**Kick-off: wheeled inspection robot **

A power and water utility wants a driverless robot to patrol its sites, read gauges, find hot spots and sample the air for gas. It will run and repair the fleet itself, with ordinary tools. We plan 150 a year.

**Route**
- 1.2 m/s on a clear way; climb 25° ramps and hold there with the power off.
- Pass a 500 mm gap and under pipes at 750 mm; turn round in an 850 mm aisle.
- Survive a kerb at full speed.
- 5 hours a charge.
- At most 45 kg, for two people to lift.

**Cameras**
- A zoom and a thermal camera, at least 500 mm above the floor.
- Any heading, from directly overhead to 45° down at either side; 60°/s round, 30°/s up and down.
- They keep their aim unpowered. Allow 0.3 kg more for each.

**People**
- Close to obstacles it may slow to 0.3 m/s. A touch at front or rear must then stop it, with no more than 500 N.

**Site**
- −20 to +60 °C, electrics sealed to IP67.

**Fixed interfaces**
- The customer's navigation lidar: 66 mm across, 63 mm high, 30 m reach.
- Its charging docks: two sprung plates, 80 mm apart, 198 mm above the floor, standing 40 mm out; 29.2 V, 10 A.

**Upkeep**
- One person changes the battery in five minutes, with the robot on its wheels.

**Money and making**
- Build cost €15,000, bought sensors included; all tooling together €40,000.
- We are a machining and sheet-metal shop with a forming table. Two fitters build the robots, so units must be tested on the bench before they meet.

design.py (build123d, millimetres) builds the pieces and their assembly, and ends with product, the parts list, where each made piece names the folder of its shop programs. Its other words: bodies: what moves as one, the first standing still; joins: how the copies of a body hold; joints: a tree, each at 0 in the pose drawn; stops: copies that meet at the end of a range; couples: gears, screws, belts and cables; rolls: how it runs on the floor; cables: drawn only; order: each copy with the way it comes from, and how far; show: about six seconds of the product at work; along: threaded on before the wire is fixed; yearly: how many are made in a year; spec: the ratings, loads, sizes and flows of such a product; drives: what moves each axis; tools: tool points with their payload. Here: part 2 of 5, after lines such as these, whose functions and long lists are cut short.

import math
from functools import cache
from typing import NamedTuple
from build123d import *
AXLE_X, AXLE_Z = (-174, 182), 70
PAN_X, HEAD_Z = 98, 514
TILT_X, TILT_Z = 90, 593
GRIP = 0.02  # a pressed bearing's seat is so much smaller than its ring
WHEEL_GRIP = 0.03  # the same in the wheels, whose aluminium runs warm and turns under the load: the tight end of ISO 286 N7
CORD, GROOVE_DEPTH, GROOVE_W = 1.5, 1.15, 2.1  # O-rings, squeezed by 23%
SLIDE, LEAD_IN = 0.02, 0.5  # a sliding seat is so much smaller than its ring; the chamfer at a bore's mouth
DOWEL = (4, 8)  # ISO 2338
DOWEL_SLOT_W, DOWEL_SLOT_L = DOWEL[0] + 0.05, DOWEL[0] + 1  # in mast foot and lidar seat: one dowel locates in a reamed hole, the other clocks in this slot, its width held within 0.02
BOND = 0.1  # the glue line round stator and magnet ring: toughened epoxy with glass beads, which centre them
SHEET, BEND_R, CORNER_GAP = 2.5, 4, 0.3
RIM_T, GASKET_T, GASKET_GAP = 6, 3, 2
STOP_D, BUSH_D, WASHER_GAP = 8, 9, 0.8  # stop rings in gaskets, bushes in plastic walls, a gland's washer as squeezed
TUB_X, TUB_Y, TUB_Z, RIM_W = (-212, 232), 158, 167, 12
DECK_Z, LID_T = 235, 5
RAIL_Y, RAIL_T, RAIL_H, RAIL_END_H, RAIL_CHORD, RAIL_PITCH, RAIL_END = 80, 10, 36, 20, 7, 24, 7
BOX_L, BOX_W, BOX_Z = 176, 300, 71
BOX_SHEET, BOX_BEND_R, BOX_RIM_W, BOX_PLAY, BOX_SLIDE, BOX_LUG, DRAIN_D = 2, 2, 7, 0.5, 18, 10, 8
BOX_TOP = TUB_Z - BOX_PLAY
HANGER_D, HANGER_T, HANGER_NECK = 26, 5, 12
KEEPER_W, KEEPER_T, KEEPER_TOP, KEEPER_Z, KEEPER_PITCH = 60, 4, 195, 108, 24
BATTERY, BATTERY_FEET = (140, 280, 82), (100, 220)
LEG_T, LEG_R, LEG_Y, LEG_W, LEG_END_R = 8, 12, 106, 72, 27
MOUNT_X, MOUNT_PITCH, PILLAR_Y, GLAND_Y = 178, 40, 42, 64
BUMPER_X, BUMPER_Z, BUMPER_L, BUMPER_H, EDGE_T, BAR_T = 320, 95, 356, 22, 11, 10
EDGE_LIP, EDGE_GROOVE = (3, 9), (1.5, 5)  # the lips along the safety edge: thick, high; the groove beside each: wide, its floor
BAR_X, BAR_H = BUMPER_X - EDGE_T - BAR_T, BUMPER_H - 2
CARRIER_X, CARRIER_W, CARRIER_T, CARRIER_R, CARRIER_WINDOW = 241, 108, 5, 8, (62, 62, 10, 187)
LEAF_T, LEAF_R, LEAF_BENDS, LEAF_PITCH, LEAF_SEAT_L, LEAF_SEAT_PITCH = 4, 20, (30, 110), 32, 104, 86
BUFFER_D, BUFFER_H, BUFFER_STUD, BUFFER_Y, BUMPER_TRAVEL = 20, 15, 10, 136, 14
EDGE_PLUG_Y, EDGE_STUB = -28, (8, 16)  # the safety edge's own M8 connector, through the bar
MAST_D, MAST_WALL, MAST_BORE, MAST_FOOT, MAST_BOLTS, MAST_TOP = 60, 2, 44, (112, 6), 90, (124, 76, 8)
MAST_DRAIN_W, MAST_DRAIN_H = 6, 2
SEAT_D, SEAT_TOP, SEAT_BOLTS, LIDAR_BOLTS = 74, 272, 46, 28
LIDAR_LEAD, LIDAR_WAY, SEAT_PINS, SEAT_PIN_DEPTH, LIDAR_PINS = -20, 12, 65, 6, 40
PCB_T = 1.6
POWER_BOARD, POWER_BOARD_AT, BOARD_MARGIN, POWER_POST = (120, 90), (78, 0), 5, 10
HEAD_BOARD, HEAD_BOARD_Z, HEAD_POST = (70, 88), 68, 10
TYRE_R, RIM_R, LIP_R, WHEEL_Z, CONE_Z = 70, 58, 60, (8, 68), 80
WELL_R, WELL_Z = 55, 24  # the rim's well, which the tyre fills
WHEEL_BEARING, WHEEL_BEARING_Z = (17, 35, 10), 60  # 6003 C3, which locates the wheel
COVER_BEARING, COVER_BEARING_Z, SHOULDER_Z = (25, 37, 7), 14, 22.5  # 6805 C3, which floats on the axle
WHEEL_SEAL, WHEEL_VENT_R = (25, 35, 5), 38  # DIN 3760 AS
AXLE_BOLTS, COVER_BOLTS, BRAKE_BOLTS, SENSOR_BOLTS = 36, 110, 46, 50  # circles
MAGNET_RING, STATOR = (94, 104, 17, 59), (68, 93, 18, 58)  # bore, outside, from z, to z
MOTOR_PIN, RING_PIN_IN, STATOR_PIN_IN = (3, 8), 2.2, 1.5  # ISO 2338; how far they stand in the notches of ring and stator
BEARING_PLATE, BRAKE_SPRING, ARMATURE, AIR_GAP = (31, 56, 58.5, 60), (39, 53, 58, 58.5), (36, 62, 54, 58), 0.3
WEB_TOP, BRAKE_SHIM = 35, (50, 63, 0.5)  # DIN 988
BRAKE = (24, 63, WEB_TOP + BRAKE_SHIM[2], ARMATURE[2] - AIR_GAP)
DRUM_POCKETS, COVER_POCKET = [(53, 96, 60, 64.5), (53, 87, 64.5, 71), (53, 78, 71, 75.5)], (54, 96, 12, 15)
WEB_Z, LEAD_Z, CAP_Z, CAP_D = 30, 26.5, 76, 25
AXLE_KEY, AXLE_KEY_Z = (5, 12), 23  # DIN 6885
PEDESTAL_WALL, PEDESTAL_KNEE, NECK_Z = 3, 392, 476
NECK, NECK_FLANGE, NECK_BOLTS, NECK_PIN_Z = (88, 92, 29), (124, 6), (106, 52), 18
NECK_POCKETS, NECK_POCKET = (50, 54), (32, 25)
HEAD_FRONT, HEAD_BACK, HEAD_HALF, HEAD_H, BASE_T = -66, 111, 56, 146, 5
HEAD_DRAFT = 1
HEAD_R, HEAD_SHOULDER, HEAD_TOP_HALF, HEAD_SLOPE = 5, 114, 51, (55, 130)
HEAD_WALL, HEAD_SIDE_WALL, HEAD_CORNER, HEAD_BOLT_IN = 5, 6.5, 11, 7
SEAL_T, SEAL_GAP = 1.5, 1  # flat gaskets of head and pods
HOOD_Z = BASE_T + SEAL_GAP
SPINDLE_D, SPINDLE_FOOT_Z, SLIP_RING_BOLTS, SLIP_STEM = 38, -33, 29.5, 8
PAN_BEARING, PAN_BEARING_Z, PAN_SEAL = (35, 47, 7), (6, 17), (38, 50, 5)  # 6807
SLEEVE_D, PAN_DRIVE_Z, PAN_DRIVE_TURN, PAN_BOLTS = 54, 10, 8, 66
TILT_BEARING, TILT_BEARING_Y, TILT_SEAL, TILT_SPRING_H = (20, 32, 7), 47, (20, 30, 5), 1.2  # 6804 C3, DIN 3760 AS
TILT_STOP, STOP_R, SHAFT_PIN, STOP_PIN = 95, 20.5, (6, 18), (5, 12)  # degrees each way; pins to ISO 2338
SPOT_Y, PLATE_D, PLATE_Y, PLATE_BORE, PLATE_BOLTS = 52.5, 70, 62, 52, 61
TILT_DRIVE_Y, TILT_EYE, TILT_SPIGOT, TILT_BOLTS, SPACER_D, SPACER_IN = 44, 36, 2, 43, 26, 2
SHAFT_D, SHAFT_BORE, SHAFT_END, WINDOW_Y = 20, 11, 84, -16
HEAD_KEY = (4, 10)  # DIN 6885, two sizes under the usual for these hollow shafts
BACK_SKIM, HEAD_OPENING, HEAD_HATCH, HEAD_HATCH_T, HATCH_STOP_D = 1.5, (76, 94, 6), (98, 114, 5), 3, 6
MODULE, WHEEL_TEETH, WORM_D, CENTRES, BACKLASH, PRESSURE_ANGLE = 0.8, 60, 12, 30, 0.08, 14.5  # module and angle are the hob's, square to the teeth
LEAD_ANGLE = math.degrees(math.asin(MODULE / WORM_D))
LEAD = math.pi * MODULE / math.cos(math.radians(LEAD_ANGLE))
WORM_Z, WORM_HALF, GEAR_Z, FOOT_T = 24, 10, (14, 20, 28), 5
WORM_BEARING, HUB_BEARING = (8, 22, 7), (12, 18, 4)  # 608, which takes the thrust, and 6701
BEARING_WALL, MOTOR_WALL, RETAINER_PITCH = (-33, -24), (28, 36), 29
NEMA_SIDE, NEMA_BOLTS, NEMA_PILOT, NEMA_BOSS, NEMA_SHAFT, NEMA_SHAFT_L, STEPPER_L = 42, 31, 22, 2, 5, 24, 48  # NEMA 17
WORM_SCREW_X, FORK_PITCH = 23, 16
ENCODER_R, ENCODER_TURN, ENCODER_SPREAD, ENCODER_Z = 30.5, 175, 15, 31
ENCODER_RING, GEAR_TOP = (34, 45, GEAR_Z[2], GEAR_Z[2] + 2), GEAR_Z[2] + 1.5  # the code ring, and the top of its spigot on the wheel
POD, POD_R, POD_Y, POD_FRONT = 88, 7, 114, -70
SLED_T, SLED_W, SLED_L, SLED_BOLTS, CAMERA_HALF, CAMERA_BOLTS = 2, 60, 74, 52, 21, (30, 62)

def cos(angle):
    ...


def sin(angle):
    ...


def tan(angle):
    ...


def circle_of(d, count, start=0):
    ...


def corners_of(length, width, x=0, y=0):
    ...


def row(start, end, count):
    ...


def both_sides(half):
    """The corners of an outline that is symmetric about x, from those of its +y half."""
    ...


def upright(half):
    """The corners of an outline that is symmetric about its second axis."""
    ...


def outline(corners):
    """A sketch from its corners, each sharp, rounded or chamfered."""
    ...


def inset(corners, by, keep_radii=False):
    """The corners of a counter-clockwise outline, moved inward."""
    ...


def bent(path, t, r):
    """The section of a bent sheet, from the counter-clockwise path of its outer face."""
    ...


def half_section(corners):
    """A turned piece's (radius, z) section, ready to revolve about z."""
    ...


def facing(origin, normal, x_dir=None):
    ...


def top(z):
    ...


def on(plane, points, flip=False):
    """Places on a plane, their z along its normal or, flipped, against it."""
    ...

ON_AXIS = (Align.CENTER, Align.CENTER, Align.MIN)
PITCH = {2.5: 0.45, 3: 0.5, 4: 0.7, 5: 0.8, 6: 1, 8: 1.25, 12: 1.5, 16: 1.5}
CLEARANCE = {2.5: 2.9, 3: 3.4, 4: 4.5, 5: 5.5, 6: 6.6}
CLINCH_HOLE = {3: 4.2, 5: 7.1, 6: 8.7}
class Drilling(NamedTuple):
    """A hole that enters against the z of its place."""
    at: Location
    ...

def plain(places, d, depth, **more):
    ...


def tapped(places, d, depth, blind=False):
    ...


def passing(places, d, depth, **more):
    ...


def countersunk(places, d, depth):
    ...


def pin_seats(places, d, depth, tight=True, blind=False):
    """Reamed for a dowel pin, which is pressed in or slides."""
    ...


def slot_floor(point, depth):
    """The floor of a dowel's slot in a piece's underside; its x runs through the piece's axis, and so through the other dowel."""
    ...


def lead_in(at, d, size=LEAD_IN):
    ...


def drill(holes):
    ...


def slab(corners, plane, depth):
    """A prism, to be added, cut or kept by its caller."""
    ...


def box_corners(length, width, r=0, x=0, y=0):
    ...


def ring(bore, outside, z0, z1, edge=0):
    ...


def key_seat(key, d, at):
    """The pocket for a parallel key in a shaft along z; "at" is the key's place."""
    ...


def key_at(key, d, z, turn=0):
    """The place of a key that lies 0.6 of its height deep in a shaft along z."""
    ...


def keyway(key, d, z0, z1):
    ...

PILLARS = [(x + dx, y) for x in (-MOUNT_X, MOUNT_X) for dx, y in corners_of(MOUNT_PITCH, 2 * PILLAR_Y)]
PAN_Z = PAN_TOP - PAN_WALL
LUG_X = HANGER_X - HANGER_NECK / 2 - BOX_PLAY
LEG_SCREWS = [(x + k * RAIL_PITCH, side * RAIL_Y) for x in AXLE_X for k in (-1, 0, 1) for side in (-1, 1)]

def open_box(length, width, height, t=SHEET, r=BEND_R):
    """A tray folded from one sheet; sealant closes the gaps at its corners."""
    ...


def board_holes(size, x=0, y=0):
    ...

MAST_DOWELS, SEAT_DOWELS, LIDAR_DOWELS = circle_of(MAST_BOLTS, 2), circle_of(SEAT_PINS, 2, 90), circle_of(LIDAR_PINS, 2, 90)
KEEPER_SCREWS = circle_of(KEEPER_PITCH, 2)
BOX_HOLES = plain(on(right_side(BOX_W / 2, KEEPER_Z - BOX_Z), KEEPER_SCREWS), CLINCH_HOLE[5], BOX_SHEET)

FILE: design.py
@cache
def make_battery_box():
    """A drained cradle for the sealed pack. It hangs by the lugs of its rim; two screws from the right side draw it home and only lock it."""
    with BuildPart() as box:
        add(open_box(BOX_L, BOX_W, BOX_TOP - RIM_T - BOX_Z, BOX_SHEET, BOX_BEND_R))
        drill(passing(on(top(BOX_SHEET), corners_of(*BATTERY_FEET)), 5, BOX_SHEET) + BOX_HOLES)
        drill(plain(on(top(BOX_SHEET), corners_of(BATTERY[0] + DRAIN_D, BATTERY[1] - DRAIN_D)), DRAIN_D, BOX_SHEET))
    return box.part


@cache
def make_battery_box_rim():
    with BuildPart() as rim:
        with BuildSketch():
            RectangleRounded(BOX_L, BOX_W, SHEET)
            with GridLocations(0, 2 * RAIL_Y, 1, 2):
                RectangleRounded(2 * LUG_X, BOX_LUG, SHEET)
            RectangleRounded(BOX_L - 2 * BOX_RIM_W, BOX_W - 2 * BOX_RIM_W, SHEET, mode=Mode.SUBTRACT)
        extrude(amount=RIM_T)
    return rim.part


HANGER_GAP = BOX_PLAY + RIM_T
HANGER_H = HANGER_GAP + HANGER_T
HANGER = [(CLEARANCE[5] / 2, 0), (HANGER_NECK / 2, 0, -0.3), (HANGER_NECK / 2, HANGER_GAP), (HANGER_D / 2, HANGER_GAP, -1.5), (HANGER_D / 2, HANGER_H, -2.5), (CLEARANCE[5] / 2, HANGER_H)]


@cache
def make_box_hanger():
    """A mushroom under the tub, screwed to a rail. Its edge guides the rising box, and a lug slides onto its head"""
    with BuildPart() as hanger:
        revolve(half_section(HANGER), Axis.Z)
    return hanger.part


@cache
def make_box_keeper():
    """Welded to the tub's right wall; the box passes under it along the floor"""
    edge = 7
    with BuildPart() as keeper:
        extrude(outline(upright([(KEEPER_PITCH / 2 + edge, -edge, 6), (KEEPER_W / 2, TUB_Z - KEEPER_Z), (KEEPER_W / 2, KEEPER_TOP - KEEPER_Z, 6)])), KEEPER_T)
        drill(passing(on(top(KEEPER_T), KEEPER_SCREWS), 6, KEEPER_T))
    return keeper.part


BRACKET_H, BRACKET_SHIFT = TUB_Z - AXLE_Z, MOUNT_X - AXLE_X[1]
AXLE_SCREWS = circle_of(AXLE_BOLTS, 4, 45)
AXLE_PILOT = 16
LEG_FACES = [facing((0, side * LEG_Y, 0), (0, side, 0)) for side in (-1, 1)]
BRACKET_HOLES = [*passing(on(top(BRACKET_H), [(x - AXLE_X[1], y) for x, y in LEG_SCREWS if x > 0]), 5, LEG_T), *passing(on(top(BRACKET_H), corners_of(MOUNT_PITCH, 2 * PILLAR_Y, BRACKET_SHIFT)), 6, LEG_T),
                 *plain(on(top(BRACKET_H), [(0, -GLAND_Y), (0, GLAND_Y)]), 20, LEG_T), *[h for leg in LEG_FACES for h in passing(on(leg, AXLE_SCREWS), 5, LEG_T) + plain([leg.location], AXLE_PILOT, LEG_T)]]


@cache
def make_axle_bracket():
    """A yoke under the tub, with a hub motor on each leg"""
    with BuildPart() as bracket:
        extrude(Plane.YZ * bent([(LEG_Y, -LEG_END_R), (LEG_Y, BRACKET_H), (-LEG_Y, BRACKET_H), (-LEG_Y, -LEG_END_R)], LEG_T, LEG_R), LEG_W / 2, both=True)
        side_view = upright([(LEG_END_R - 2, -LEG_END_R, 22), (LEG_W / 2, BRACKET_H - 40, 40), (LEG_W / 2, BRACKET_H + 1)])
        add(slab(side_view, Plane.XZ.offset(-LEG_Y - 1), 2 * LEG_Y + 2), mode=Mode.INTERSECT)
        drill(BRACKET_HOLES)
    return bracket.part


LEAF_SCREWS, LEAF_SEAT_SCREWS, BUFFERS = (circle_of(pitch, 2) for pitch in (LEAF_PITCH, LEAF_SEAT_PITCH, 2 * BUFFER_Y))
CARRIER_HOLES = passing(on(facing((CARRIER_X, 0, BUMPER_Z - PAN_Z), (1, 0, 0)), LEAF_SEAT_SCREWS), 6, CARRIER_T)


@cache
def make_bumper_carrier():
    """Screwed to the pillars with the belly pan between, it turns down to hold the bumper's spring; drawn for the tail."""
    inner, foot = MOUNT_X - MOUNT_PITCH / 2 - 12, BUMPER_Z - BAR_H / 2 - PAN_Z
    with BuildPart() as carrier:
        extrude(Plane.XZ * bent([(CARRIER_X, foot), (CARRIER_X, 0), (inner, 0)], CARRIER_T, CARRIER_R), CARRIER_W / 2, both=True)
        fillet(carrier.edges().filter_by(Axis.Z).group_by(Axis.X)[0], CARRIER_R)
        extrude(outline(box_corners(*CARRIER_WINDOW)), -CARRIER_T, mode=Mode.SUBTRACT)
        drill(passing(on(top(0), PILLARS[4:]), 6, CARRIER_T) + CARRIER_HOLES)
    return carrier.part


LEAF_X = CARRIER_X + BAR_T
LEAF_CRANK, BUMP_STOP_H = BAR_X - BUFFER_H - LEAF_T - LEAF_X, BAR_X - BUMPER_TRAVEL - LEAF_T - LEAF_X


# At creep the robot brings 1.8 J. In the middle the bar gives 55 N/mm: 8 mm and 450 N. At an end it gives 25 N/mm: 12 mm of the 17 before the shell,
# with 710 MPa in the leaf. A harder hit meets the bump stop after 14 mm, and squeezes it with the edge's plug still clear of the leaf.
@cache
def make_leaf_spring():
    """Clamped in the middle; each of its two arms carries one end of the bar on a rubber buffer, which lets the arm's tip turn and draw in"""
    (inner, outer), tip = LEAF_BENDS, BUFFER_Y + BUFFER_D / 2
    mitre = LEAF_T * math.tan(math.atan(LEAF_CRANK / (outer - inner)) / 2)
    arm = [(0, inner, LEAF_R + LEAF_T), (LEAF_CRANK, outer, LEAF_R), (LEAF_CRANK, tip), (LEAF_CRANK + LEAF_T, tip), (LEAF_CRANK + LEAF_T, outer - mitre, LEAF_R + LEAF_T), (LEAF_T, inner - mitre, LEAF_R)]
    with BuildPart() as leaf:
        extrude(outline(both_sides(arm)), BAR_H / 2, both=True)
        drill(passing(on(facing((LEAF_T, 0, 0), (1, 0, 0)), [*LEAF_SCREWS, (0, 0)]) + on(facing((LEAF_CRANK + LEAF_T, 0, 0), (1, 0, 0)), BUFFERS), 6, LEAF_T))
    return leaf.part


LEAF_SEAT_HOLES = tapped(on(top(BAR_T), [*LEAF_SEAT_SCREWS, *LEAF_SCREWS, (0, 0)]), 6, BAR_T)


@cache
def make_leaf_seat():
    """Takes the arms' moments, and spreads them over the carrier's width"""
    with BuildPart() as seat:
        Box(LEAF_SEAT_L, BAR_H, BAR_T, align=ON_AXIS)
        drill(LEAF_SEAT_HOLES)
    return seat.part


BAR_HOLES = tapped(on(top(BAR_T), BUFFERS), 6, BAR_T) + plain([Pos(EDGE_PLUG_Y, 0, BAR_T)], EDGE_STUB[0] + 0.5, BAR_T)


@cache
def make_bumper_bar():
    with BuildPart() as bar:
        Box(BUMPER_L, BAR_H, BAR_T, align=ON_AXIS)
        drill(BAR_HOLES)
    return bar.part


@cache
def safety_edge():
    (lip_t, lip_h), (groove_w, floor) = EDGE_LIP, EDGE_GROOVE
    lip = BUMPER_H / 2 - lip_t
    profile = [(BUMPER_H / 2, 0), (BUMPER_H / 2, lip_h, 1.2), (lip, lip_h, 1.2), (lip, floor), (lip - groove_w, floor), (lip - groove_w, EDGE_T, 4)]
    with BuildPart() as edge:
        extrude(Plane.YZ * outline(upright(profile)), BUMPER_L / 2, both=True)
        with Locations((EDGE_PLUG_Y, 0, -EDGE_STUB[1])):
            Cylinder(EDGE_STUB[0] / 2, EDGE_STUB[1], align=ON_AXIS)
    return edge.part


MAST_TOP_Z = NECK_Z - PEDESTAL_WALL - MAST_TOP[2]
MAST_L = MAST_TOP_Z - DECK_Z - MAST_FOOT[1]
MAST_TOP_HOLES = tapped(on(top(MAST_TOP[2]), corners_of(*NECK_BOLTS)), 6, MAST_TOP[2])
MAST_FOOT_HOLES = pin_seats(on(top(MAST_FOOT[1]), MAST_DOWELS[:1]), DOWEL[0], MAST_FOOT[1], tight=False)
MAST_SLOT = slot_floor(MAST_DOWELS[1], MAST_FOOT[1])


@cache
def make_mast_tube():
    with BuildPart() as tube:
        revolve(half_section(ring(MAST_D - 2 * MAST_WALL, MAST_D, 0, MAST_L)), Axis.Z)
    return tube.part


@cache
def make_mast_foot():
    """Rain that runs down the neck's keyway leaves the mast by a groove in the foot's underside"""
    side, t = MAST_FOOT
    with BuildPart() as foot:
        extrude(outline(box_corners(side, side, 10)), t)
        drill(passing(on(top(t), corners_of(MAST_BOLTS, MAST_BOLTS)), 6, t) + plain([Pos(0, 0, t)], MAST_BORE, t) + MAST_FOOT_HOLES)
        with BuildSketch():
            Rectangle(MAST_DRAIN_W, side, align=(Align.CENTER, Align.MIN))
        extrude(amount=MAST_DRAIN_H, mode=Mode.SUBTRACT)
        with BuildSketch(MAST_SLOT):
            SlotOverall(DOWEL_SLOT_L, DOWEL_SLOT_W)
        extrude(amount=t, mode=Mode.SUBTRACT)
    return foot.part


@cache
def make_mast_top():
    length, width, t = MAST_TOP
    with BuildPart() as plate:
        extrude(outline(box_corners(length, width, 10)), t)
        drill(MAST_TOP_HOLES + plain([Pos(0, 0, t)], MAST_BORE, t))
    return plate.part


SEAT_H, SEAT_DECK = SEAT_TOP - DECK_Z, 5
SEAT = [(0, SEAT_H - SEAT_DECK), (28, SEAT_H - SEAT_DECK), (28, 0, -0.5), (SEAT_D / 2, 0, -0.5), (SEAT_D / 2, SEAT_H, 3), (0, SEAT_H)]
LIDAR_SCREWS = corners_of(LIDAR_BOLTS, LIDAR_BOLTS)
SEAT_HOLES = [*tapped(on(top(0), corners_of(SEAT_BOLTS, SEAT_BOLTS), flip=True), 4, 10, blind=True),
              *pin_seats(on(top(0), SEAT_DOWELS[:1], flip=True), DOWEL[0], SEAT_PIN_DEPTH, tight=False, blind=True), *pin_seats(on(top(SEAT_H), LIDAR_DOWELS), DOWEL[0], SEAT_DECK),
              *passing(on(top(SEAT_H), LIDAR_SCREWS), 3, SEAT_DECK), *plain(on(top(SEAT_H), [(LIDAR_LEAD, 0)]), LIDAR_WAY, SEAT_DECK)]
SEAT_SLOT = slot_floor(SEAT_DOWELS[1], SEAT_PIN_DEPTH)


@cache
def make_lidar_seat():
    with BuildPart() as seat:
        revolve(half_section(SEAT), Axis.Z)
        drill(SEAT_HOLES)
        with BuildSketch(SEAT_SLOT):
            SlotOverall(DOWEL_SLOT_L, DOWEL_SLOT_W)
        extrude(amount=SEAT_PIN_DEPTH, mode=Mode.SUBTRACT)
    return seat.part


def bare_board(size):
    with BuildPart(mode=Mode.PRIVATE) as board:
        extrude(outline(box_corners(*size, 3)), PCB_T)
        drill(plain(on(top(PCB_T), board_holes(size)), 3.2, PCB_T))
    return board.part


@cache
def make_power_board():
    return bare_board(POWER_BOARD)


@cache
def make_head_board():
    return bare_board(HEAD_BOARD)


# ================================================================ Wheel
COVER_Z = WHEEL_Z[0] + 4
INNER_BEARING_TOP, OUTER_BEARING_TOP = COVER_BEARING_Z + COVER_BEARING[2], WHEEL_BEARING_Z + WHEEL_BEARING[2]
AXLE_FLANGE_T, AXLE_END, LAND_R = 6, OUTER_BEARING_TOP - 0.5, (COVER_BEARING[0] - SLIDE) / 2
AXLE = [(0, -LEG_T), (AXLE_PILOT / 2 - 0.05, -LEG_T, -0.5), (AXLE_PILOT / 2 - 0.05, 0), (24, 0, -0.5), (24, AXLE_FLANGE_T, -0.5), (LAND_R, AXLE_FLANGE_T),
        (LAND_R, SHOULDER_Z, -1), (WHEEL_BEARING[0] / 2, SHOULDER_Z), (WHEEL_BEARING[0] / 2, AXLE_END, -0.5), (0, AXLE_END)]
AXLE_KEY_AT = key_at(AXLE_KEY, WHEEL_BEARING[0], AXLE_KEY_Z + AXLE_KEY[1] / 2, 180)
AXLE_HOLES = [*tapped(on(top(AXLE_END), [(0, 0)]), 6, 14, blind=True), *plain(on(top(-LEG_T), [(0, 0)], flip=True), 8, LEAD_Z + LEG_T + 2, blind=True),
              *tapped(on(top(0), AXLE_SCREWS, flip=True), 5, AXLE_FLANGE_T), *plain([facing((WHEEL_BEARING[0] / 2, 0, LEAD_Z), (1, 0, 0)).location], 7, WHEEL_BEARING[0] / 2, blind=True)]


@cache
def make_axle():
    """Fixed and hollow: the motor's leads come in along it. The seal runs, and the cover's bearing slides, on its ground land"""
    with BuildPart() as axle:
        revolve(half_section(AXLE), Axis.Z)
        add(key_seat(AXLE_KEY, WHEEL_BEARING[0], AXLE_KEY_AT), mode=Mode.SUBTRACT)
        drill(AXLE_HOLES)
    return axle.part


CARRIER_BORE, LEAD_NOTCH = WHEEL_BEARING[0] + 0.05, 8
CARRIER_TOP, CARRIER_LIP_R, STATOR_SEAT_R = STATOR[3] + 2, STATOR[0] / 2 + 1.5, STATOR[0] / 2 - BOND
STATOR_CARRIER = [(CARRIER_BORE / 2, SHOULDER_Z, -0.5), (13.5, SHOULDER_Z, -0.3), (13.5, WEB_Z), (STATOR_SEAT_R, WEB_Z, -0.5), (STATOR_SEAT_R, STATOR[3]), (CARRIER_LIP_R, STATOR[3]),
                  (CARRIER_LIP_R, CARRIER_TOP, -0.3), (BRAKE[1] / 2 + 0.5, CARRIER_TOP, -0.5), (BRAKE[1] / 2 + 0.5, WEB_TOP), (CARRIER_BORE / 2, WEB_TOP, -0.5)]
BRAKE_SCREWS, ARMATURE_SCREWS, ARMATURE_RIVETS = (circle_of(BRAKE_BOLTS, 3, start) for start in (120, 60, 0))
SENSOR_SCREWS = [(SENSOR_BOLTS / 2 * cos(a), SENSOR_BOLTS / 2 * sin(a)) for a in (45, 85)]
WEB_T, BRAKE_LEAD = WEB_TOP - WEB_Z, (23 * cos(-45), 23 * sin(-45))
STATOR_CARRIER_HOLES = [*countersunk(on(top(WEB_Z), BRAKE_SCREWS, flip=True), 3, WEB_T), *tapped(on(top(WEB_Z), SENSOR_SCREWS, flip=True), 3, WEB_T), *plain(on(top(WEB_Z), [BRAKE_LEAD], flip=True), 6, WEB_T)]
STATOR_PIN_SEAT = pin_seats([facing((-STATOR_SEAT_R, 0, WEB_Z + WEB_T / 2), (-1, 0, 0)).location], MOTOR_PIN[0], MOTOR_PIN[1] - BOND - STATOR_PIN_IN, blind=True)


@cache
def make_stator_carrier():
    """Keyed to the axle and clamped on its shoulder; the stator is bonded and pinned on it, and the brake sits inside it"""
    with BuildPart() as carrier:
        revolve(half_section(STATOR_CARRIER), Axis.Z)
        add(Rot(0, 0, 180) * keyway(AXLE_KEY, CARRIER_BORE, SHOULDER_Z, WEB_TOP), mode=Mode.SUBTRACT)
        add(slab(box_corners(14, LEAD_NOTCH, x=7), top(SHOULDER_Z), WEB_Z - SHOULDER_Z), mode=Mode.SUBTRACT)
        drill(STATOR_CARRIER_HOLES + STATOR_PIN_SEAT)
    return carrier.part


AXLE_SPACER = ring(WHEEL_BEARING[0] + 0.1, 22, 0, WHEEL_BEARING_Z - WEB_TOP, 0.3)


@cache
def make_axle_spacer():
    with BuildPart() as spacer:
        revolve(half_section(AXLE_SPACER), Axis.Z)
    return spacer.part


@cache
def make_bearing_plate():
    """Shuts the locating bearing's outer ring in the drum, and backs the brake's spring"""
    t = BEARING_PLATE[3] - BEARING_PLATE[2]
    with BuildPart() as plate:
        revolve(half_section(ring(*BEARING_PLATE[:2], 0, t)), Axis.Z)
        drill(passing(on(top(t), ARMATURE_SCREWS), 3, t) + plain(on(top(t), ARMATURE_RIVETS), 6, t))
    return plate.part


COVER_BOSS_D, COVER_SPIGOT_Z, DRUM_BORE = 44, COVER_Z + 3, MAGNET_RING[1] + 2 * BOND
COVER_SCREWS, COVER_R, WHEEL_VENT_AT = circle_of(COVER_BOLTS, 6), LIP_R - 0.3, circle_of(2 * WHEEL_VENT_R, 1, 90)
WHEEL_SEAT_R, COVER_SEAT_R = ((size[1] - WHEEL_GRIP) / 2 for size in (WHEEL_BEARING, COVER_BEARING))
INNER_COVER = [(WHEEL_SEAL[1] / 2, WHEEL_Z[0], -0.5), (COVER_R, WHEEL_Z[0], -0.5), (COVER_R, COVER_Z), (DRUM_BORE / 2 - 0.03, COVER_Z), (DRUM_BORE / 2 - 0.03, COVER_SPIGOT_Z, -0.3), (COVER_BOSS_D / 2, COVER_SPIGOT_Z),
               (COVER_BOSS_D / 2, INNER_BEARING_TOP, -0.5), (COVER_SEAT_R, INNER_BEARING_TOP, -0.5), (COVER_SEAT_R, COVER_BEARING_Z), (WHEEL_SEAL[1] / 2, COVER_BEARING_Z)]
COVER_GROOVE = (DRUM_BORE - 2 * GROOVE_DEPTH, DRUM_BORE, COVER_Z, COVER_Z + GROOVE_W)
INNER_COVER_HOLES = countersunk(on(top(WHEEL_Z[0]), COVER_SCREWS, flip=True), 3, COVER_Z - WHEEL_Z[0]) + tapped(on(top(WHEEL_Z[0]), WHEEL_VENT_AT, flip=True), 6, COVER_POCKET[2] - WHEEL_Z[0])


@cache
def make_inner_cover():
    with BuildPart() as cover:
        revolve(half_section(INNER_COVER), Axis.Z)
        for hollow in (COVER_GROOVE, COVER_POCKET):
            revolve(half_section(ring(*hollow)), Axis.Z, mode=Mode.SUBTRACT)
        drill(INNER_COVER_HOLES)
    return cover.part


DRUM_FLOOR, LIP_Z = WHEEL_BEARING_Z, WHEEL_Z[1] - 4
DRUM = [(DRUM_BORE / 2, COVER_Z, -0.5), (RIM_R, COVER_Z, -0.5), (RIM_R, LIP_Z), (LIP_R, LIP_Z), (LIP_R, WHEEL_Z[1], -1), (51, WHEEL_Z[1]), (38, CONE_Z, 4), (CAP_D / 2, CONE_Z, -0.8), (CAP_D / 2, CAP_Z), (11.75, CAP_Z),
        (11.75, OUTER_BEARING_TOP), (WHEEL_SEAT_R, OUTER_BEARING_TOP), (WHEEL_SEAT_R, DRUM_FLOOR, -0.5), (49, DRUM_FLOOR), (49, MAGNET_RING[3]), (DRUM_BORE / 2, MAGNET_RING[3])]
DRUM_HOLES = [*tapped(on(top(COVER_Z), COVER_SCREWS, flip=True), 3, 8, blind=True), *tapped(on(top(DRUM_FLOOR), ARMATURE_SCREWS, flip=True), 3, 7, blind=True)]
RIM_WELL, RING_PIN_Z = (2 * WELL_R, 2 * RIM_R, WELL_Z, LIP_Z), MAGNET_RING[2] + MOTOR_PIN[0]
RING_PIN_SEAT = pin_seats([facing((0, RIM_R, RING_PIN_Z), (0, 1, 0)).location], MOTOR_PIN[0], RIM_R - MAGNET_RING[1] / 2)


@cache
def make_wheel_drum():
    """The motor's rotor housing and the wheel's rim; its closed end is the cone that shows. A pin under the tyre keys the magnet ring."""
    with BuildPart() as drum:
        revolve(half_section(DRUM), Axis.Z)
        for pocket in (RIM_WELL, *DRUM_POCKETS):
            revolve(half_section(ring(*pocket)), Axis.Z, mode=Mode.SUBTRACT)
        drill(DRUM_HOLES + RING_PIN_SEAT)
    return drum.part


TYRE_MID = sum(WHEEL_Z) / 2
TYRE_HALF = [(LIP_R, COVER_Z), (LIP_R, WHEEL_Z[0]), (TYRE_R - 4, WHEEL_Z[0], 5.5), (TYRE_R, TYRE_MID - 11, 45)]
TYRE = TYRE_HALF + [(r, 2 * TYRE_MID - z, *more) for r, z, *more in TYRE_HALF[::-1]] + [(WELL_R, LIP_Z), (WELL_R, WELL_Z), (RIM_R, WELL_Z), (RIM_R, COVER_Z)]


@cache
def make_tyre():
    with BuildPart() as tyre:
        revolve(half_section(TYRE), Axis.Z)
    return tyre.part


# ================================================================ Neck and pan axis
NECK_TOP = NECK_Z + NECK[2]
NECK_PIN_SEAT = 7
NECK_PIN_AT = [facing((NECK[0] / 2, 0, NECK_PIN_Z), (1, 0, 0)).location, facing((0, NECK[1] / 2, NECK_PIN_Z), (0, 1, 0)).location]
NECK_BORE = SPINDLE_D - 2
NECK_HOLES = [*countersunk(on(top(NECK_FLANGE[1]), corners_of(*NECK_BOLTS)), 6, NECK_FLANGE[1]),
              *[Drilling(at, CLEARANCE[6], at.position.dot(at.z_axis.direction) - 14, counterbore=(11, at.position.dot(at.z_axis.direction) - NECK[0] / 2 + NECK_PIN_SEAT)) for at in NECK_PIN_AT]]

NECK_RECESSES = plain(on(top(0), corners_of(*NECK_POCKETS), flip=True), *NECK_POCKET)


@cache
def make_neck():
    """Its keyway clocks the spindle, and so the pan's zero, whenever the head is set on again."""
    with BuildPart() as neck:
        extrude(outline(box_corners(NECK_FLANGE[0], NECK[1], 3)), NECK_FLANGE[1])
        extrude(outline(box_corners(*NECK[:2], 3)), NECK[2])
        Cylinder(NECK_BORE / 2, NECK[2], align=ON_AXIS, mode=Mode.SUBTRACT)
        add(Rot(0, 0, 180) * keyway(HEAD_KEY, NECK_BORE, 0, NECK[2]), mode=Mode.SUBTRACT)
        drill(NECK_HOLES + NECK_RECESSES + lead_in(Pos(0, 0, NECK[2]), NECK_BORE))
    return neck.part


PAN_GEAR_Z = PAN_DRIVE_Z + GEAR_Z[0]

NUT_Z, SPINDLE_TOP, FOOT_R = PAN_DRIVE_Z + GEAR_TOP, PAN_DRIVE_Z + GEAR_TOP + 8, NECK_BORE / 2 - 0.02
SLIP_RING_D, SLIP_RING_L = 22, 28
PAN_JOURNAL_R = (PAN_BEARING[0] - SLIDE) / 2
SPINDLE = [(SLIP_RING_D / 2 + 0.25, SPINDLE_FOOT_Z, -0.3), (FOOT_R, SPINDLE_FOOT_Z, -0.5), (FOOT_R, NECK_TOP - HEAD_Z), (SPINDLE_D / 2, NECK_TOP - HEAD_Z), (SPINDLE_D / 2, PAN_BEARING_Z[0], -0.4), (PAN_JOURNAL_R, PAN_BEARING_Z[0]),
           (PAN_JOURNAL_R, PAN_GEAR_Z - 0.5, -0.5), (SHAFT_D / 2 - 0.01, PAN_GEAR_Z - 0.5), (SHAFT_D / 2 - 0.01, SPINDLE_TOP, -0.8), (SHAFT_BORE / 2, SPINDLE_TOP, -0.3),
           (SHAFT_BORE / 2, SPINDLE_FOOT_Z + SLIP_RING_L + 2), (SLIP_RING_D / 2 + 0.25, SPINDLE_FOOT_Z + SLIP_RING_L + 2)]
SPINDLE_THREAD = {"male": True, "d": SHAFT_D, "pitch": 1, "from": [0, 0, SPINDLE_TOP], "to": [0, 0, NUT_Z - 0.5]}
SPINDLE_KEY_AT, NECK_KEY_AT = key_at(HEAD_KEY, SHAFT_D, PAN_GEAR_Z + 7), key_at(HEAD_KEY, NECK_BORE, SPINDLE_FOOT_Z + 15, 180)
SLIP_RING_SCREWS = circle_of(SLIP_RING_BOLTS, 3, 45)
SPINDLE_HOLES = [*tapped(on(top(SPINDLE_FOOT_Z), SLIP_RING_SCREWS, flip=True), 2.5, 5.5, blind=True),
                 *tapped([facing((x * FOOT_R, y * FOOT_R, NECK_Z + NECK_PIN_Z - HEAD_Z), (x, y, 0)).location for x, y in ((1, 0), (0, 1))], 6, 8)]


@cache
def make_pan_spindle():
    """Stands fixed in the neck; the head turns about it, and the slip ring sits in it."""
    with BuildPart() as spindle:
        revolve(half_section(SPINDLE), Axis.Z)
        add([key_seat(HEAD_KEY, SHAFT_D, at) for at in (SPINDLE_KEY_AT, NECK_KEY_AT)], mode=Mode.SUBTRACT)
        drill(SPINDLE_HOLES)
    return spindle.part


def drive_screws(circle, side):
    return [(x, side * y) for x, y in circle_of(circle, 3, 90)]


PAN_SCREWS = [tuple((Rot(0, 0, PAN_DRIVE_TURN) * Pos(*p)).position)[:2] for p in drive_screws(PAN_BOLTS, -1)]
SLEEVE_R, PAN_SEAT_R, LOWER_TOP = SLEEVE_D / 2 - 0.02, (PAN_BEARING[1] - GRIP) / 2, PAN_BEARING_Z[0] + PAN_BEARING[2]
PAN_SLEEVE = [(PAN_SEAL[1] / 2, 0, -0.4), (SLEEVE_R, 0, -0.4), (SLEEVE_R, BASE_T), (PAN_BOLTS / 2 + 5, BASE_T, -0.3), (PAN_BOLTS / 2 + 5, PAN_DRIVE_Z, -0.3), (SLEEVE_R, PAN_DRIVE_Z), (SLEEVE_R, PAN_GEAR_Z, -0.5), (PAN_SEAT_R, PAN_GEAR_Z, -0.4),
              (PAN_SEAT_R, PAN_BEARING_Z[1]), (22, PAN_BEARING_Z[1]), (22, LOWER_TOP), (PAN_SEAT_R, LOWER_TOP), (PAN_SEAT_R, PAN_SEAL[2], -0.4), (PAN_SEAL[1] / 2, PAN_SEAL[2])]
PAN_SLEEVE_HOLES = passing(on(top(PAN_DRIVE_Z), PAN_SCREWS), 4, PAN_DRIVE_Z - BASE_T)


@cache
def make_pan_sleeve():
    with BuildPart() as sleeve:
        revolve(half_section(PAN_SLEEVE), Axis.Z)
        drill(PAN_SLEEVE_HOLES)
    return sleeve.part


PAN_SPACER = ring(PAN_BEARING[0] + 0.1, 38.5, 0, PAN_BEARING_Z[1] - LOWER_TOP, 0.3)


@cache
def make_pan_spacer():
    """Between the inner rings, and matched to the sleeve's rib within 0.01: the lock nut clamps wheel, rings and spacer on the spindle's shoulder, not the balls"""
    with BuildPart() as spacer:
        revolve(half_section(PAN_SPACER), Axis.Z)
    return spacer.part


# ================================================================ Worm drive
PITCH_R = LEAD * WHEEL_TEETH / math.tau
MESH_R = CENTRES - WORM_D / 2  # the teeth are shifted in to this radius
GEAR_BOSS_D, TOOTH_TWIST = 39, math.degrees(tan(LEAD_ANGLE) / PITCH_R)  # the twist in degrees a mm
TIP_R, SPACER_SEAT_R, RING_SEAT_R = MESH_R + MODULE, SPACER_D / 2 + SLIDE, ENCODER_RING[0] / 2 - SLIDE
WHEEL_HUB = [(SHAFT_D / 2, GEAR_TOP, -0.4), (SHAFT_D / 2, GEAR_Z[0] + SPACER_IN, -0.4), (SPACER_SEAT_R, GEAR_Z[0] + SPACER_IN), (SPACER_SEAT_R, GEAR_Z[0], -0.3)]
WHEEL_BOSS, RING_SEAT = [(GEAR_BOSS_D / 2, GEAR_Z[0], -0.3), (GEAR_BOSS_D / 2, GEAR_Z[1])], [(RING_SEAT_R, GEAR_Z[2]), (RING_SEAT_R, GEAR_TOP, -0.3)]
WHEEL_BLANK = [*WHEEL_HUB, *WHEEL_BOSS, (TIP_R, GEAR_Z[1]), (TIP_R, GEAR_Z[2]), *RING_SEAT]


def gear_section(z):
    """Involute teeth at the height z, the first along x."""
    base, thick = PITCH_R * cos(PRESSURE_ANGLE), LEAD / 2 - BACKLASH + 2 * (MESH_R - PITCH_R) * tan(PRESSURE_ANGLE)

    def flank(r):
        angle = math.acos(min(base / r, 1))
        return math.degrees(thick / (2 * PITCH_R) + tan(PRESSURE_ANGLE) - math.radians(PRESSURE_ANGLE) - math.tan(angle) + angle)

    radii, edges, turn = (MESH_R - 1.25 * MODULE, MESH_R, TIP_R), [], TOOTH_TWIST * (z - GEAR_Z[1])
    teeth = [[[Vector(r * cos(a := turn + 360 * k / WHEEL_TEETH + side * flank(r)), r * sin(a), z) for r in radii[::-side]] for side in (-1, 1)] for k in range(WHEEL_TEETH)]
    for (rise, fall), (following, _) in zip(teeth, teeth[1:] + teeth[:1]):
        edges += [Edge.make_three_point_arc(*rise), Edge.make_line(rise[-1], fall[0]), Edge.make_three_point_arc(*fall), Edge.make_line(fall[-1], following[0])]
    return Face(Wire(edges))


# At 14.5 degrees the contact ratio is 2.4, so two teeth or more share the load. Before they bed in, each bears 470 MPa under the pods' own 0.6 N m and 890 at the rated 4 N m;
# crossed gears of hardened steel and bronze last at 1000. The backlash is used up only by 0.15 of run-out and centre error.
@cache
def make_worm_wheel():
    """A helical wheel without a throat, as the hob cuts it. Its spigot centres the code ring within 0.02, or 0.06 degrees"""
    with BuildPart() as wheel:
        loft([gear_section(z) for z in GEAR_Z[1:]], clean=False)
        revolve(half_section([(0, GEAR_Z[0]), *WHEEL_BOSS, (0, GEAR_Z[1])]), Axis.Z)
        revolve(half_section([(0, GEAR_Z[2]), *RING_SEAT, (0, GEAR_TOP)]), Axis.Z)
        revolve(half_section([(0, GEAR_TOP + 1), (GEAR_BOSS_D / 2, GEAR_TOP + 1), (GEAR_BOSS_D / 2, GEAR_TOP), *WHEEL_HUB,
                              (GEAR_BOSS_D / 2, GEAR_Z[0]), (GEAR_BOSS_D / 2, GEAR_Z[0] - 1), (0, GEAR_Z[0] - 1)]), Axis.Z, mode=Mode.SUBTRACT)
        add(keyway(HEAD_KEY, SHAFT_D, GEAR_Z[0], GEAR_TOP), mode=Mode.SUBTRACT)
    return wheel.part


WORM_TIP, WORM_ROOT = WORM_D / 2 + MODULE, WORM_D / 2 - 1.25 * MODULE
WORM_END, WORM_SHOULDER, WORM_HUB = BEARING_WALL[0] - 5.5, BEARING_WALL[0] + WORM_BEARING[2], (16, MOTOR_WALL[1] - NEMA_BOSS - 1)
HUB_BEARING_X, WORM_JOURNAL_R, WORM_SEAT_R = MOTOR_WALL[0] + 0.5, (WORM_BEARING[0] - SLIDE) / 2, (HUB_BEARING[0] + GRIP / 2) / 2
WORM_GROOVE_W = LEAD / 2 - 2.5 * MODULE * tan(PRESSURE_ANGLE)
WORM = [(0, WORM_END), (WORM_JOURNAL_R, WORM_END, -0.5), (WORM_JOURNAL_R, WORM_SHOULDER), (WORM_ROOT - 0.1, WORM_SHOULDER), (WORM_ROOT - 0.1, -WORM_HALF), (WORM_TIP, -WORM_HALF), (WORM_TIP, WORM_HALF),
        (WORM_ROOT - 0.25, WORM_HALF), (WORM_ROOT - 0.25, WORM_HUB[0]), (WORM_TIP, WORM_HUB[0]), (WORM_TIP, HUB_BEARING_X), (WORM_SEAT_R, HUB_BEARING_X), (WORM_SEAT_R, WORM_HUB[1], -0.4), (0, WORM_HUB[1])]
WORM_THREAD = {"male": True, "d": 8, "pitch": PITCH[8], "from": [0, 0, WORM_END], "to": [0, 0, BEARING_WALL[0] + 0.5]}
WORM_SCREW_AT = facing((0, -WORM_TIP, WORM_SCREW_X), (0, -1, 0)).location
WORM_HOLES = [*plain([Pos(0, 0, WORM_HUB[1])], NEMA_SHAFT, NEMA_SHAFT_L - 2, blind=True, reamed=True), *tapped([WORM_SCREW_AT], 3, 5)]


@cache
def make_worm():
    """One start, right hand, hardened, between two bearings of its own; its hub takes the stepper's shaft"""
    start, flare = -5 * LEAD, 2.5 * MODULE * tan(PRESSURE_ANGLE)
    gap = half_section([(WORM_ROOT, start - WORM_GROOVE_W / 2), (WORM_ROOT + 2.5 * MODULE, start - WORM_GROOVE_W / 2 - flare), (WORM_ROOT + 2.5 * MODULE, start + WORM_GROOVE_W / 2 + flare), (WORM_ROOT, start + WORM_GROOVE_W / 2)])
    one_turn = Solid.sweep(gap.face(), Edge.make_helix(LEAD, LEAD, WORM_D / 2, (0, 0, start)), is_frenet=True)
    with BuildPart() as worm:
        revolve(Rot(0, 0, 90) * half_section(WORM), Axis.Z)
        for k in range(10):
            add(Pos(0, 0, k * LEAD) * one_turn, mode=Mode.SUBTRACT)
        drill(WORM_HOLES)
    return worm.part


WALL_HALF, BEARING_WALL_TOP, MOTOR_WALL_TOP = 13.5, WORM_Z + 19, WORM_Z + NEMA_SIDE / 2
WORM_PASS, MOTOR_SEAT = 19, (NEMA_PILOT + 0.2, NEMA_BOSS + 0.5)  # the motor centres itself in the worm before its screws are tightened
EYE_DEPTH, SPACER_GUIDE = TILT_SPIGOT + 0.5, SPACER_D + 0.4


def bracket_outline(side):
    far, near = CENTRES + NEMA_SIDE / 2, CENTRES + WALL_HALF
    return [(x, side * y, *r) for x, y, *r in ((MOTOR_WALL[1], far), (MOTOR_WALL[0], far), (BEARING_WALL[1], near), (BEARING_WALL[0], near), (BEARING_WALL[0], -36, 22), (MOTOR_WALL[1], -36, 22))]


def bracket_walls(side):
    return [(box_corners(x1 - x0, width, 0, (x0 + x1) / 2, side * CENTRES), height) for (x0, x1), width, height in ((BEARING_WALL, 2 * WALL_HALF, BEARING_WALL_TOP), (MOTOR_WALL, NEMA_SIDE, MOTOR_WALL_TOP))]


def worm_face(x, side, way):
    """A plane square to the worm, on its axis; its y points up from the foot."""
    return Plane((x, side * CENTRES, WORM_Z), (0, way, 0), (way, 0, 0))


def encoder_posts(side):
    return [(ENCODER_R * cos(a), side * ENCODER_R * sin(a)) for a in (ENCODER_TURN - ENCODER_SPREAD, ENCODER_TURN + ENCODER_SPREAD)]


RETAINER_SCREWS = [(0, way * RETAINER_PITCH / 2) for way in (-1, 1)]
FORK_SCREWS = [(sum(MOTOR_WALL) / 2, -CENTRES + way * FORK_PITCH / 2) for way in (-1, 1)]


def bracket_holes(circle, side):
    seat, motor, thick = worm_face(BEARING_WALL[0], side, -1), worm_face(MOTOR_WALL[1], side, 1), BEARING_WALL[1] - BEARING_WALL[0]
    return [*tapped(on(top(FOOT_T), drive_screws(circle, side)), 4, FOOT_T), *tapped(on(top(FOOT_T), encoder_posts(side)), 3, FOOT_T), *tapped(on(seat, RETAINER_SCREWS), 3, thick),
            *passing(on(motor, corners_of(NEMA_BOLTS, NEMA_BOLTS)), 3, MOTOR_WALL[1] - MOTOR_WALL[0]), *tapped(on(top(MOTOR_WALL_TOP), FORK_SCREWS if side < 0 else []), 3, 5.5, blind=True)]


def worm_bracket(eye, through, circle, side):
    """Its eye centres on the axis' own bearing housing, so that one piece sets the gears' distance"""
    seat, motor, under = worm_face(BEARING_WALL[0], side, -1), worm_face(MOTOR_WALL[1], side, 1), Rot(180, 0, 0)
    with BuildPart(mode=Mode.PRIVATE) as bracket:
        extrude(outline(bracket_outline(side)), FOOT_T)
        for corners, height in bracket_walls(side):
            extrude(outline(corners), height)
        drill(plain([under], through, FOOT_T) + plain([under], eye, EYE_DEPTH))
        drill(plain([motor.location], HUB_BEARING[1] + SLIDE, MOTOR_WALL[1] - MOTOR_WALL[0], counterbore=MOTOR_SEAT))
        drill(plain([seat.location], WORM_PASS, BEARING_WALL[1] - BEARING_WALL[0], counterbore=WORM_BEARING[1:]))
        drill(lead_in(under, eye) + lead_in(seat.location, WORM_BEARING[1]) + lead_in(motor.offset(-MOTOR_SEAT[1]).location, HUB_BEARING[1] + SLIDE))
        drill(bracket_holes(circle, side))
    return bracket.part


@cache
def make_pan_bracket():
    return worm_bracket(SLEEVE_D, SLEEVE_D, PAN_BOLTS, -1)


@cache
def make_tilt_bracket():
    return worm_bracket(TILT_EYE, SPACER_GUIDE, TILT_BOLTS, 1)


@cache
def make_bearing_retainer():
    with BuildPart() as retainer:
        extrude(outline(box_corners(2 * WALL_HALF - 2, RETAINER_PITCH + 8, 4)), SLED_T)
        drill(passing(on(top(SLED_T), RETAINER_SCREWS), 3, SLED_T) + plain([Pos(0, 0, SLED_T)], WORM_PASS - 0.5, SLED_T))
    return retainer.part


STEM_FLAT = 3  # from the axis of the slip ring's stem


@cache
def make_slip_ring_arm():
    """Turns the slip ring's rotor with the head, by the flat on its stem"""
    (x, y0), (_, y1) = FORK_SCREWS
    with BuildPart() as arm:
        extrude(outline([(-9, 9, 8), (-9, -8, 8), (x - 6, y0 - 5, 4), (x + 3, y0 - 5, 2), (x + 3, y1 + 5, 4), (8, 9, 8)]), SLED_T)
        with BuildSketch():
            Circle(SLIP_STEM / 2 + 0.15)
            with Locations((STEM_FLAT + 0.15, 0)):
                Rectangle(4, SLIP_STEM, align=(Align.MIN, Align.CENTER), mode=Mode.SUBTRACT)
        extrude(amount=SLED_T, mode=Mode.SUBTRACT)
        drill(passing(on(top(SLED_T), FORK_SCREWS), 3, SLED_T))
    return arm.part


# ================================================================ Head
HEAD_L, HEAD_MID = HEAD_BACK - HEAD_FRONT, (HEAD_BACK + HEAD_FRONT) / 2
HEAD_OUTLINE = box_corners(HEAD_L, 2 * HEAD_HALF, HEAD_R, HEAD_MID)
HOOD_SCREWS = corners_of(HEAD_L - 2 * HEAD_BOLT_IN, 2 * HEAD_HALF - 2 * HEAD_BOLT_IN, HEAD_MID)
HEAD_ROOM = both_sides([(HEAD_FRONT + HEAD_WALL, HEAD_HALF - HEAD_SIDE_WALL - HEAD_CORNER, 6), (HEAD_FRONT + HEAD_WALL + HEAD_CORNER, HEAD_HALF - HEAD_SIDE_WALL, 6),
                        (HEAD_BACK - HEAD_WALL - HEAD_CORNER, HEAD_HALF - HEAD_SIDE_WALL, 6), (HEAD_BACK - HEAD_WALL, HEAD_HALF - HEAD_SIDE_WALL - HEAD_CORNER, 6)])
BASE_GROOVE_D = SLEEVE_D + 2 * GROOVE_W
BASE_HOLES = countersunk(on(top(0), HOOD_SCREWS + PAN_SCREWS, flip=True), 4, BASE_T)


@cache
def make_head_base():
    with BuildPart() as base:
        extrude(outline(HEAD_OUTLINE), BASE_T)
        drill(plain([Pos(0, 0, BASE_T)], SLEEVE_D, BASE_T, counterbore=(BASE_GROOVE_D, GROOVE_DEPTH)) + BASE_HOLES)
        drill(lead_in(Pos(0, 0, BASE_T - GROOVE_DEPTH), SLEEVE_D, 0.3))
    return base.part


@cache
def make_head_gasket():
    with BuildPart() as gasket:
        extrude(outline(HEAD_OUTLINE), SEAL_T)
        extrude(outline(HEAD_ROOM), SEAL_T, mode=Mode.SUBTRACT)
        drill(plain(on(top(SEAL_T), HOOD_SCREWS), STOP_D, SEAL_T))
    return gasket.part


def side_face(side):
    """The spot face for an end plate, in the head."""
    return Plane((TILT_X - PAN_X, side * SPOT_Y, TILT_Z - HEAD_Z), (1, 0, 0), (0, side, 0))


PLATE_SCREWS = circle_of(PLATE_BOLTS, 4, 45)
BACK_FACE = facing((HEAD_BACK - BACK_SKIM - (HEAD_BOARD_Z - HOOD_Z) * tan(HEAD_DRAFT), 0, HEAD_BOARD_Z), (cos(HEAD_DRAFT), 0, sin(HEAD_DRAFT)))
HEAD_HATCH_SCREWS = [(side * (HEAD_OPENING[0] + HEAD_HATCH[0]) / 4, y) for side in (-1, 1) for y in row(-40, 40, 3)]
HOOD_HOLES = [*tapped(on(top(HOOD_Z), HOOD_SCREWS, flip=True), 4, 12, blind=True), *[h for side in (-1, 1) for h in tapped(on(side_face(side), PLATE_SCREWS), 3, HEAD_SIDE_WALL)],
              *tapped(on(BACK_FACE, HEAD_HATCH_SCREWS), 3, 11)]
RING_LEAD_IN = 1  # eases the end plates' O-rings into their bores


def drafted(corners, z):
    return top(z) * outline(inset(corners, (z - HOOD_Z) * tan(HEAD_DRAFT), keep_radii=True))


def under_top(inward):
    side_view = [(HEAD_FRONT - 10, -50), (HEAD_BACK + 4, -50), (HEAD_BACK + 4, HEAD_SLOPE[1]), (HEAD_SLOPE[0], HEAD_H, 70), (HEAD_FRONT - 10, HEAD_H)]
    return slab(inset(side_view, inward), Plane.XZ.offset(-HEAD_HALF - 5), 2 * HEAD_HALF + 10)


def hood_room(below=1):
    with BuildPart(mode=Mode.PRIVATE) as room:
        loft([drafted(HEAD_ROOM, z) for z in (HOOD_Z - below, HEAD_H)], ruled=True)
        add(under_top(HEAD_WALL), mode=Mode.INTERSECT)
        fillet([e for e in room.edges() if e.bounding_box().min.Z > HEAD_SHOULDER], 3)
    return room.part


def hood_body(below=0):
    crown = top(HEAD_H + 1) * outline(box_corners(HEAD_L - 2 * (HEAD_H + 1 - HOOD_Z) * tan(HEAD_DRAFT), 2 * HEAD_TOP_HALF, HEAD_R, HEAD_MID))
    with BuildPart(mode=Mode.PRIVATE) as hood:
        loft([drafted(HEAD_OUTLINE, HOOD_Z - below), drafted(HEAD_OUTLINE, HEAD_SHOULDER), crown], ruled=True)
        add(under_top(0), mode=Mode.INTERSECT)
        fillet([e for e in hood.edges() if e.bounding_box().min.Z > HEAD_SHOULDER + 5], 3)
    return hood.part


@cache
def make_head_housing():
    with BuildPart() as hood:
        add(hood_body())
        add(hood_room(), mode=Mode.SUBTRACT)
        for side in (-1, 1):
            drill(plain([side_face(side).offset(5).location], PLATE_BORE, 15, counterbore=(PLATE_D + 1, 5)))
            drill(lead_in(side_face(side).location, PLATE_BORE, RING_LEAD_IN))
        extrude(BACK_FACE * outline(box_corners(3 * HEAD_HALF, 2 * HEAD_H)), 2 * BACK_SKIM, mode=Mode.SUBTRACT)
        extrude(BACK_FACE * outline(box_corners(*HEAD_OPENING)), -HEAD_WALL - 3, mode=Mode.SUBTRACT)
        drill(HOOD_HOLES)
    return hood.part


HATCH_FACE = BACK_FACE.offset(SEAL_GAP + HEAD_HATCH_T)
BOARD_PLANE = Plane(HATCH_FACE.origin, -HATCH_FACE.x_dir, -HATCH_FACE.z_dir)
HEAD_HATCH_HOLES = plain(on(top(HEAD_HATCH_T), board_holes(HEAD_BOARD)), CLINCH_HOLE[3], HEAD_HATCH_T) + tapped([Pos(0, 0, HEAD_HATCH_T)], 6, HEAD_HATCH_T)


@cache
def make_head_hatch():
    """Closes the head's back, last of all, and carries its board: all seven leads are plugged in while it is held 60 mm off"""
    with BuildPart() as hatch:
        extrude(outline(box_corners(*HEAD_HATCH)), HEAD_HATCH_T)
        drill(passing(on(top(HEAD_HATCH_T), HEAD_HATCH_SCREWS), 3, HEAD_HATCH_T) + HEAD_HATCH_HOLES)
    return hatch.part


@cache
def make_hatch_gasket():
    with BuildPart() as gasket:
        extrude(outline(box_corners(*HEAD_HATCH)), SEAL_T)
        extrude(outline(box_corners(*HEAD_OPENING)), SEAL_T, mode=Mode.SUBTRACT)
        drill(plain(on(top(SEAL_T), HEAD_HATCH_SCREWS), HATCH_STOP_D, SEAL_T))
    return gasket.part


# End plates and tilt shaft: z runs outward from the robot's centre plane.
EYE_Y, TILT_SEAT_Y, PLATE_R, TILT_SEAT_R = TILT_DRIVE_Y - TILT_SPIGOT, TILT_BEARING_Y + TILT_BEARING[2], PLATE_BORE / 2 - 0.05, (TILT_BEARING[1] - GRIP / 2) / 2
PLATE_BODY = [(PLATE_R, TILT_DRIVE_Y, -0.5), (PLATE_R, SPOT_Y), (PLATE_D / 2, SPOT_Y), (PLATE_D / 2, PLATE_Y, -1), (TILT_SEAL[1] / 2, PLATE_Y, -0.5), (TILT_SEAL[1] / 2, TILT_SEAT_Y), (TILT_SEAT_R, TILT_SEAT_Y)]
END_PLATE = [(TILT_SEAT_R, TILT_DRIVE_Y, -0.4), *PLATE_BODY]
DRIVE_END_PLATE = [(TILT_SEAT_R, EYE_Y, -0.4), (TILT_EYE / 2 - 0.02, EYE_Y, -0.4), (TILT_EYE / 2 - 0.02, TILT_DRIVE_Y), *PLATE_BODY]
PLATE_GROOVE = (PLATE_R - 1.1, SPOT_Y - 3.2, SPOT_Y - 1.1)  # for the O-ring: radius, from z, to z
STOP_TURN = TILT_STOP + math.degrees(math.asin((SHAFT_PIN[0] + STOP_PIN[0]) / 2 / STOP_R))
STOP_PINS, STOP_PIN_Y = [(STOP_R * cos(STOP_TURN), side * STOP_R * sin(STOP_TURN)) for side in (-1, 1)], TILT_DRIVE_Y - STOP_PIN[1] / 2
PLATE_HOLES = countersunk(on(top(PLATE_Y), PLATE_SCREWS), 3, PLATE_Y - SPOT_Y)
END_PLATE_HOLES = PLATE_HOLES + pin_seats(on(top(TILT_DRIVE_Y), STOP_PINS, flip=True), STOP_PIN[0], STOP_PIN[1] / 2, blind=True)
DRIVE_PLATE_HOLES = PLATE_HOLES + countersunk(on(top(PLATE_Y), drive_screws(TILT_BOLTS, -1)), 4, PLATE_Y - TILT_DRIVE_Y)


def end_plate(section, holes):
    with BuildPart(mode=Mode.PRIVATE) as plate:
        revolve(half_section(section), Axis.Z)
        revolve(half_section(ring(2 * PLATE_GROOVE[0], PLATE_BORE, *PLATE_GROOVE[1:])), Axis.Z, mode=Mode.SUBTRACT)
        drill(holes)
    return plate.part


@cache
def make_end_plate():
    """Its two pins stop the tilt shaft's pin, before the camera leads can wind up"""
    return end_plate(END_PLATE, END_PLATE_HOLES)


@cache
def make_drive_end_plate():
    return end_plate(DRIVE_END_PLATE, DRIVE_PLATE_HOLES)


TILT_GEAR_Y, COLLAR_R, POD_INNER_Y = TILT_DRIVE_Y - GEAR_TOP, 11.5, POD_Y - POD / 2
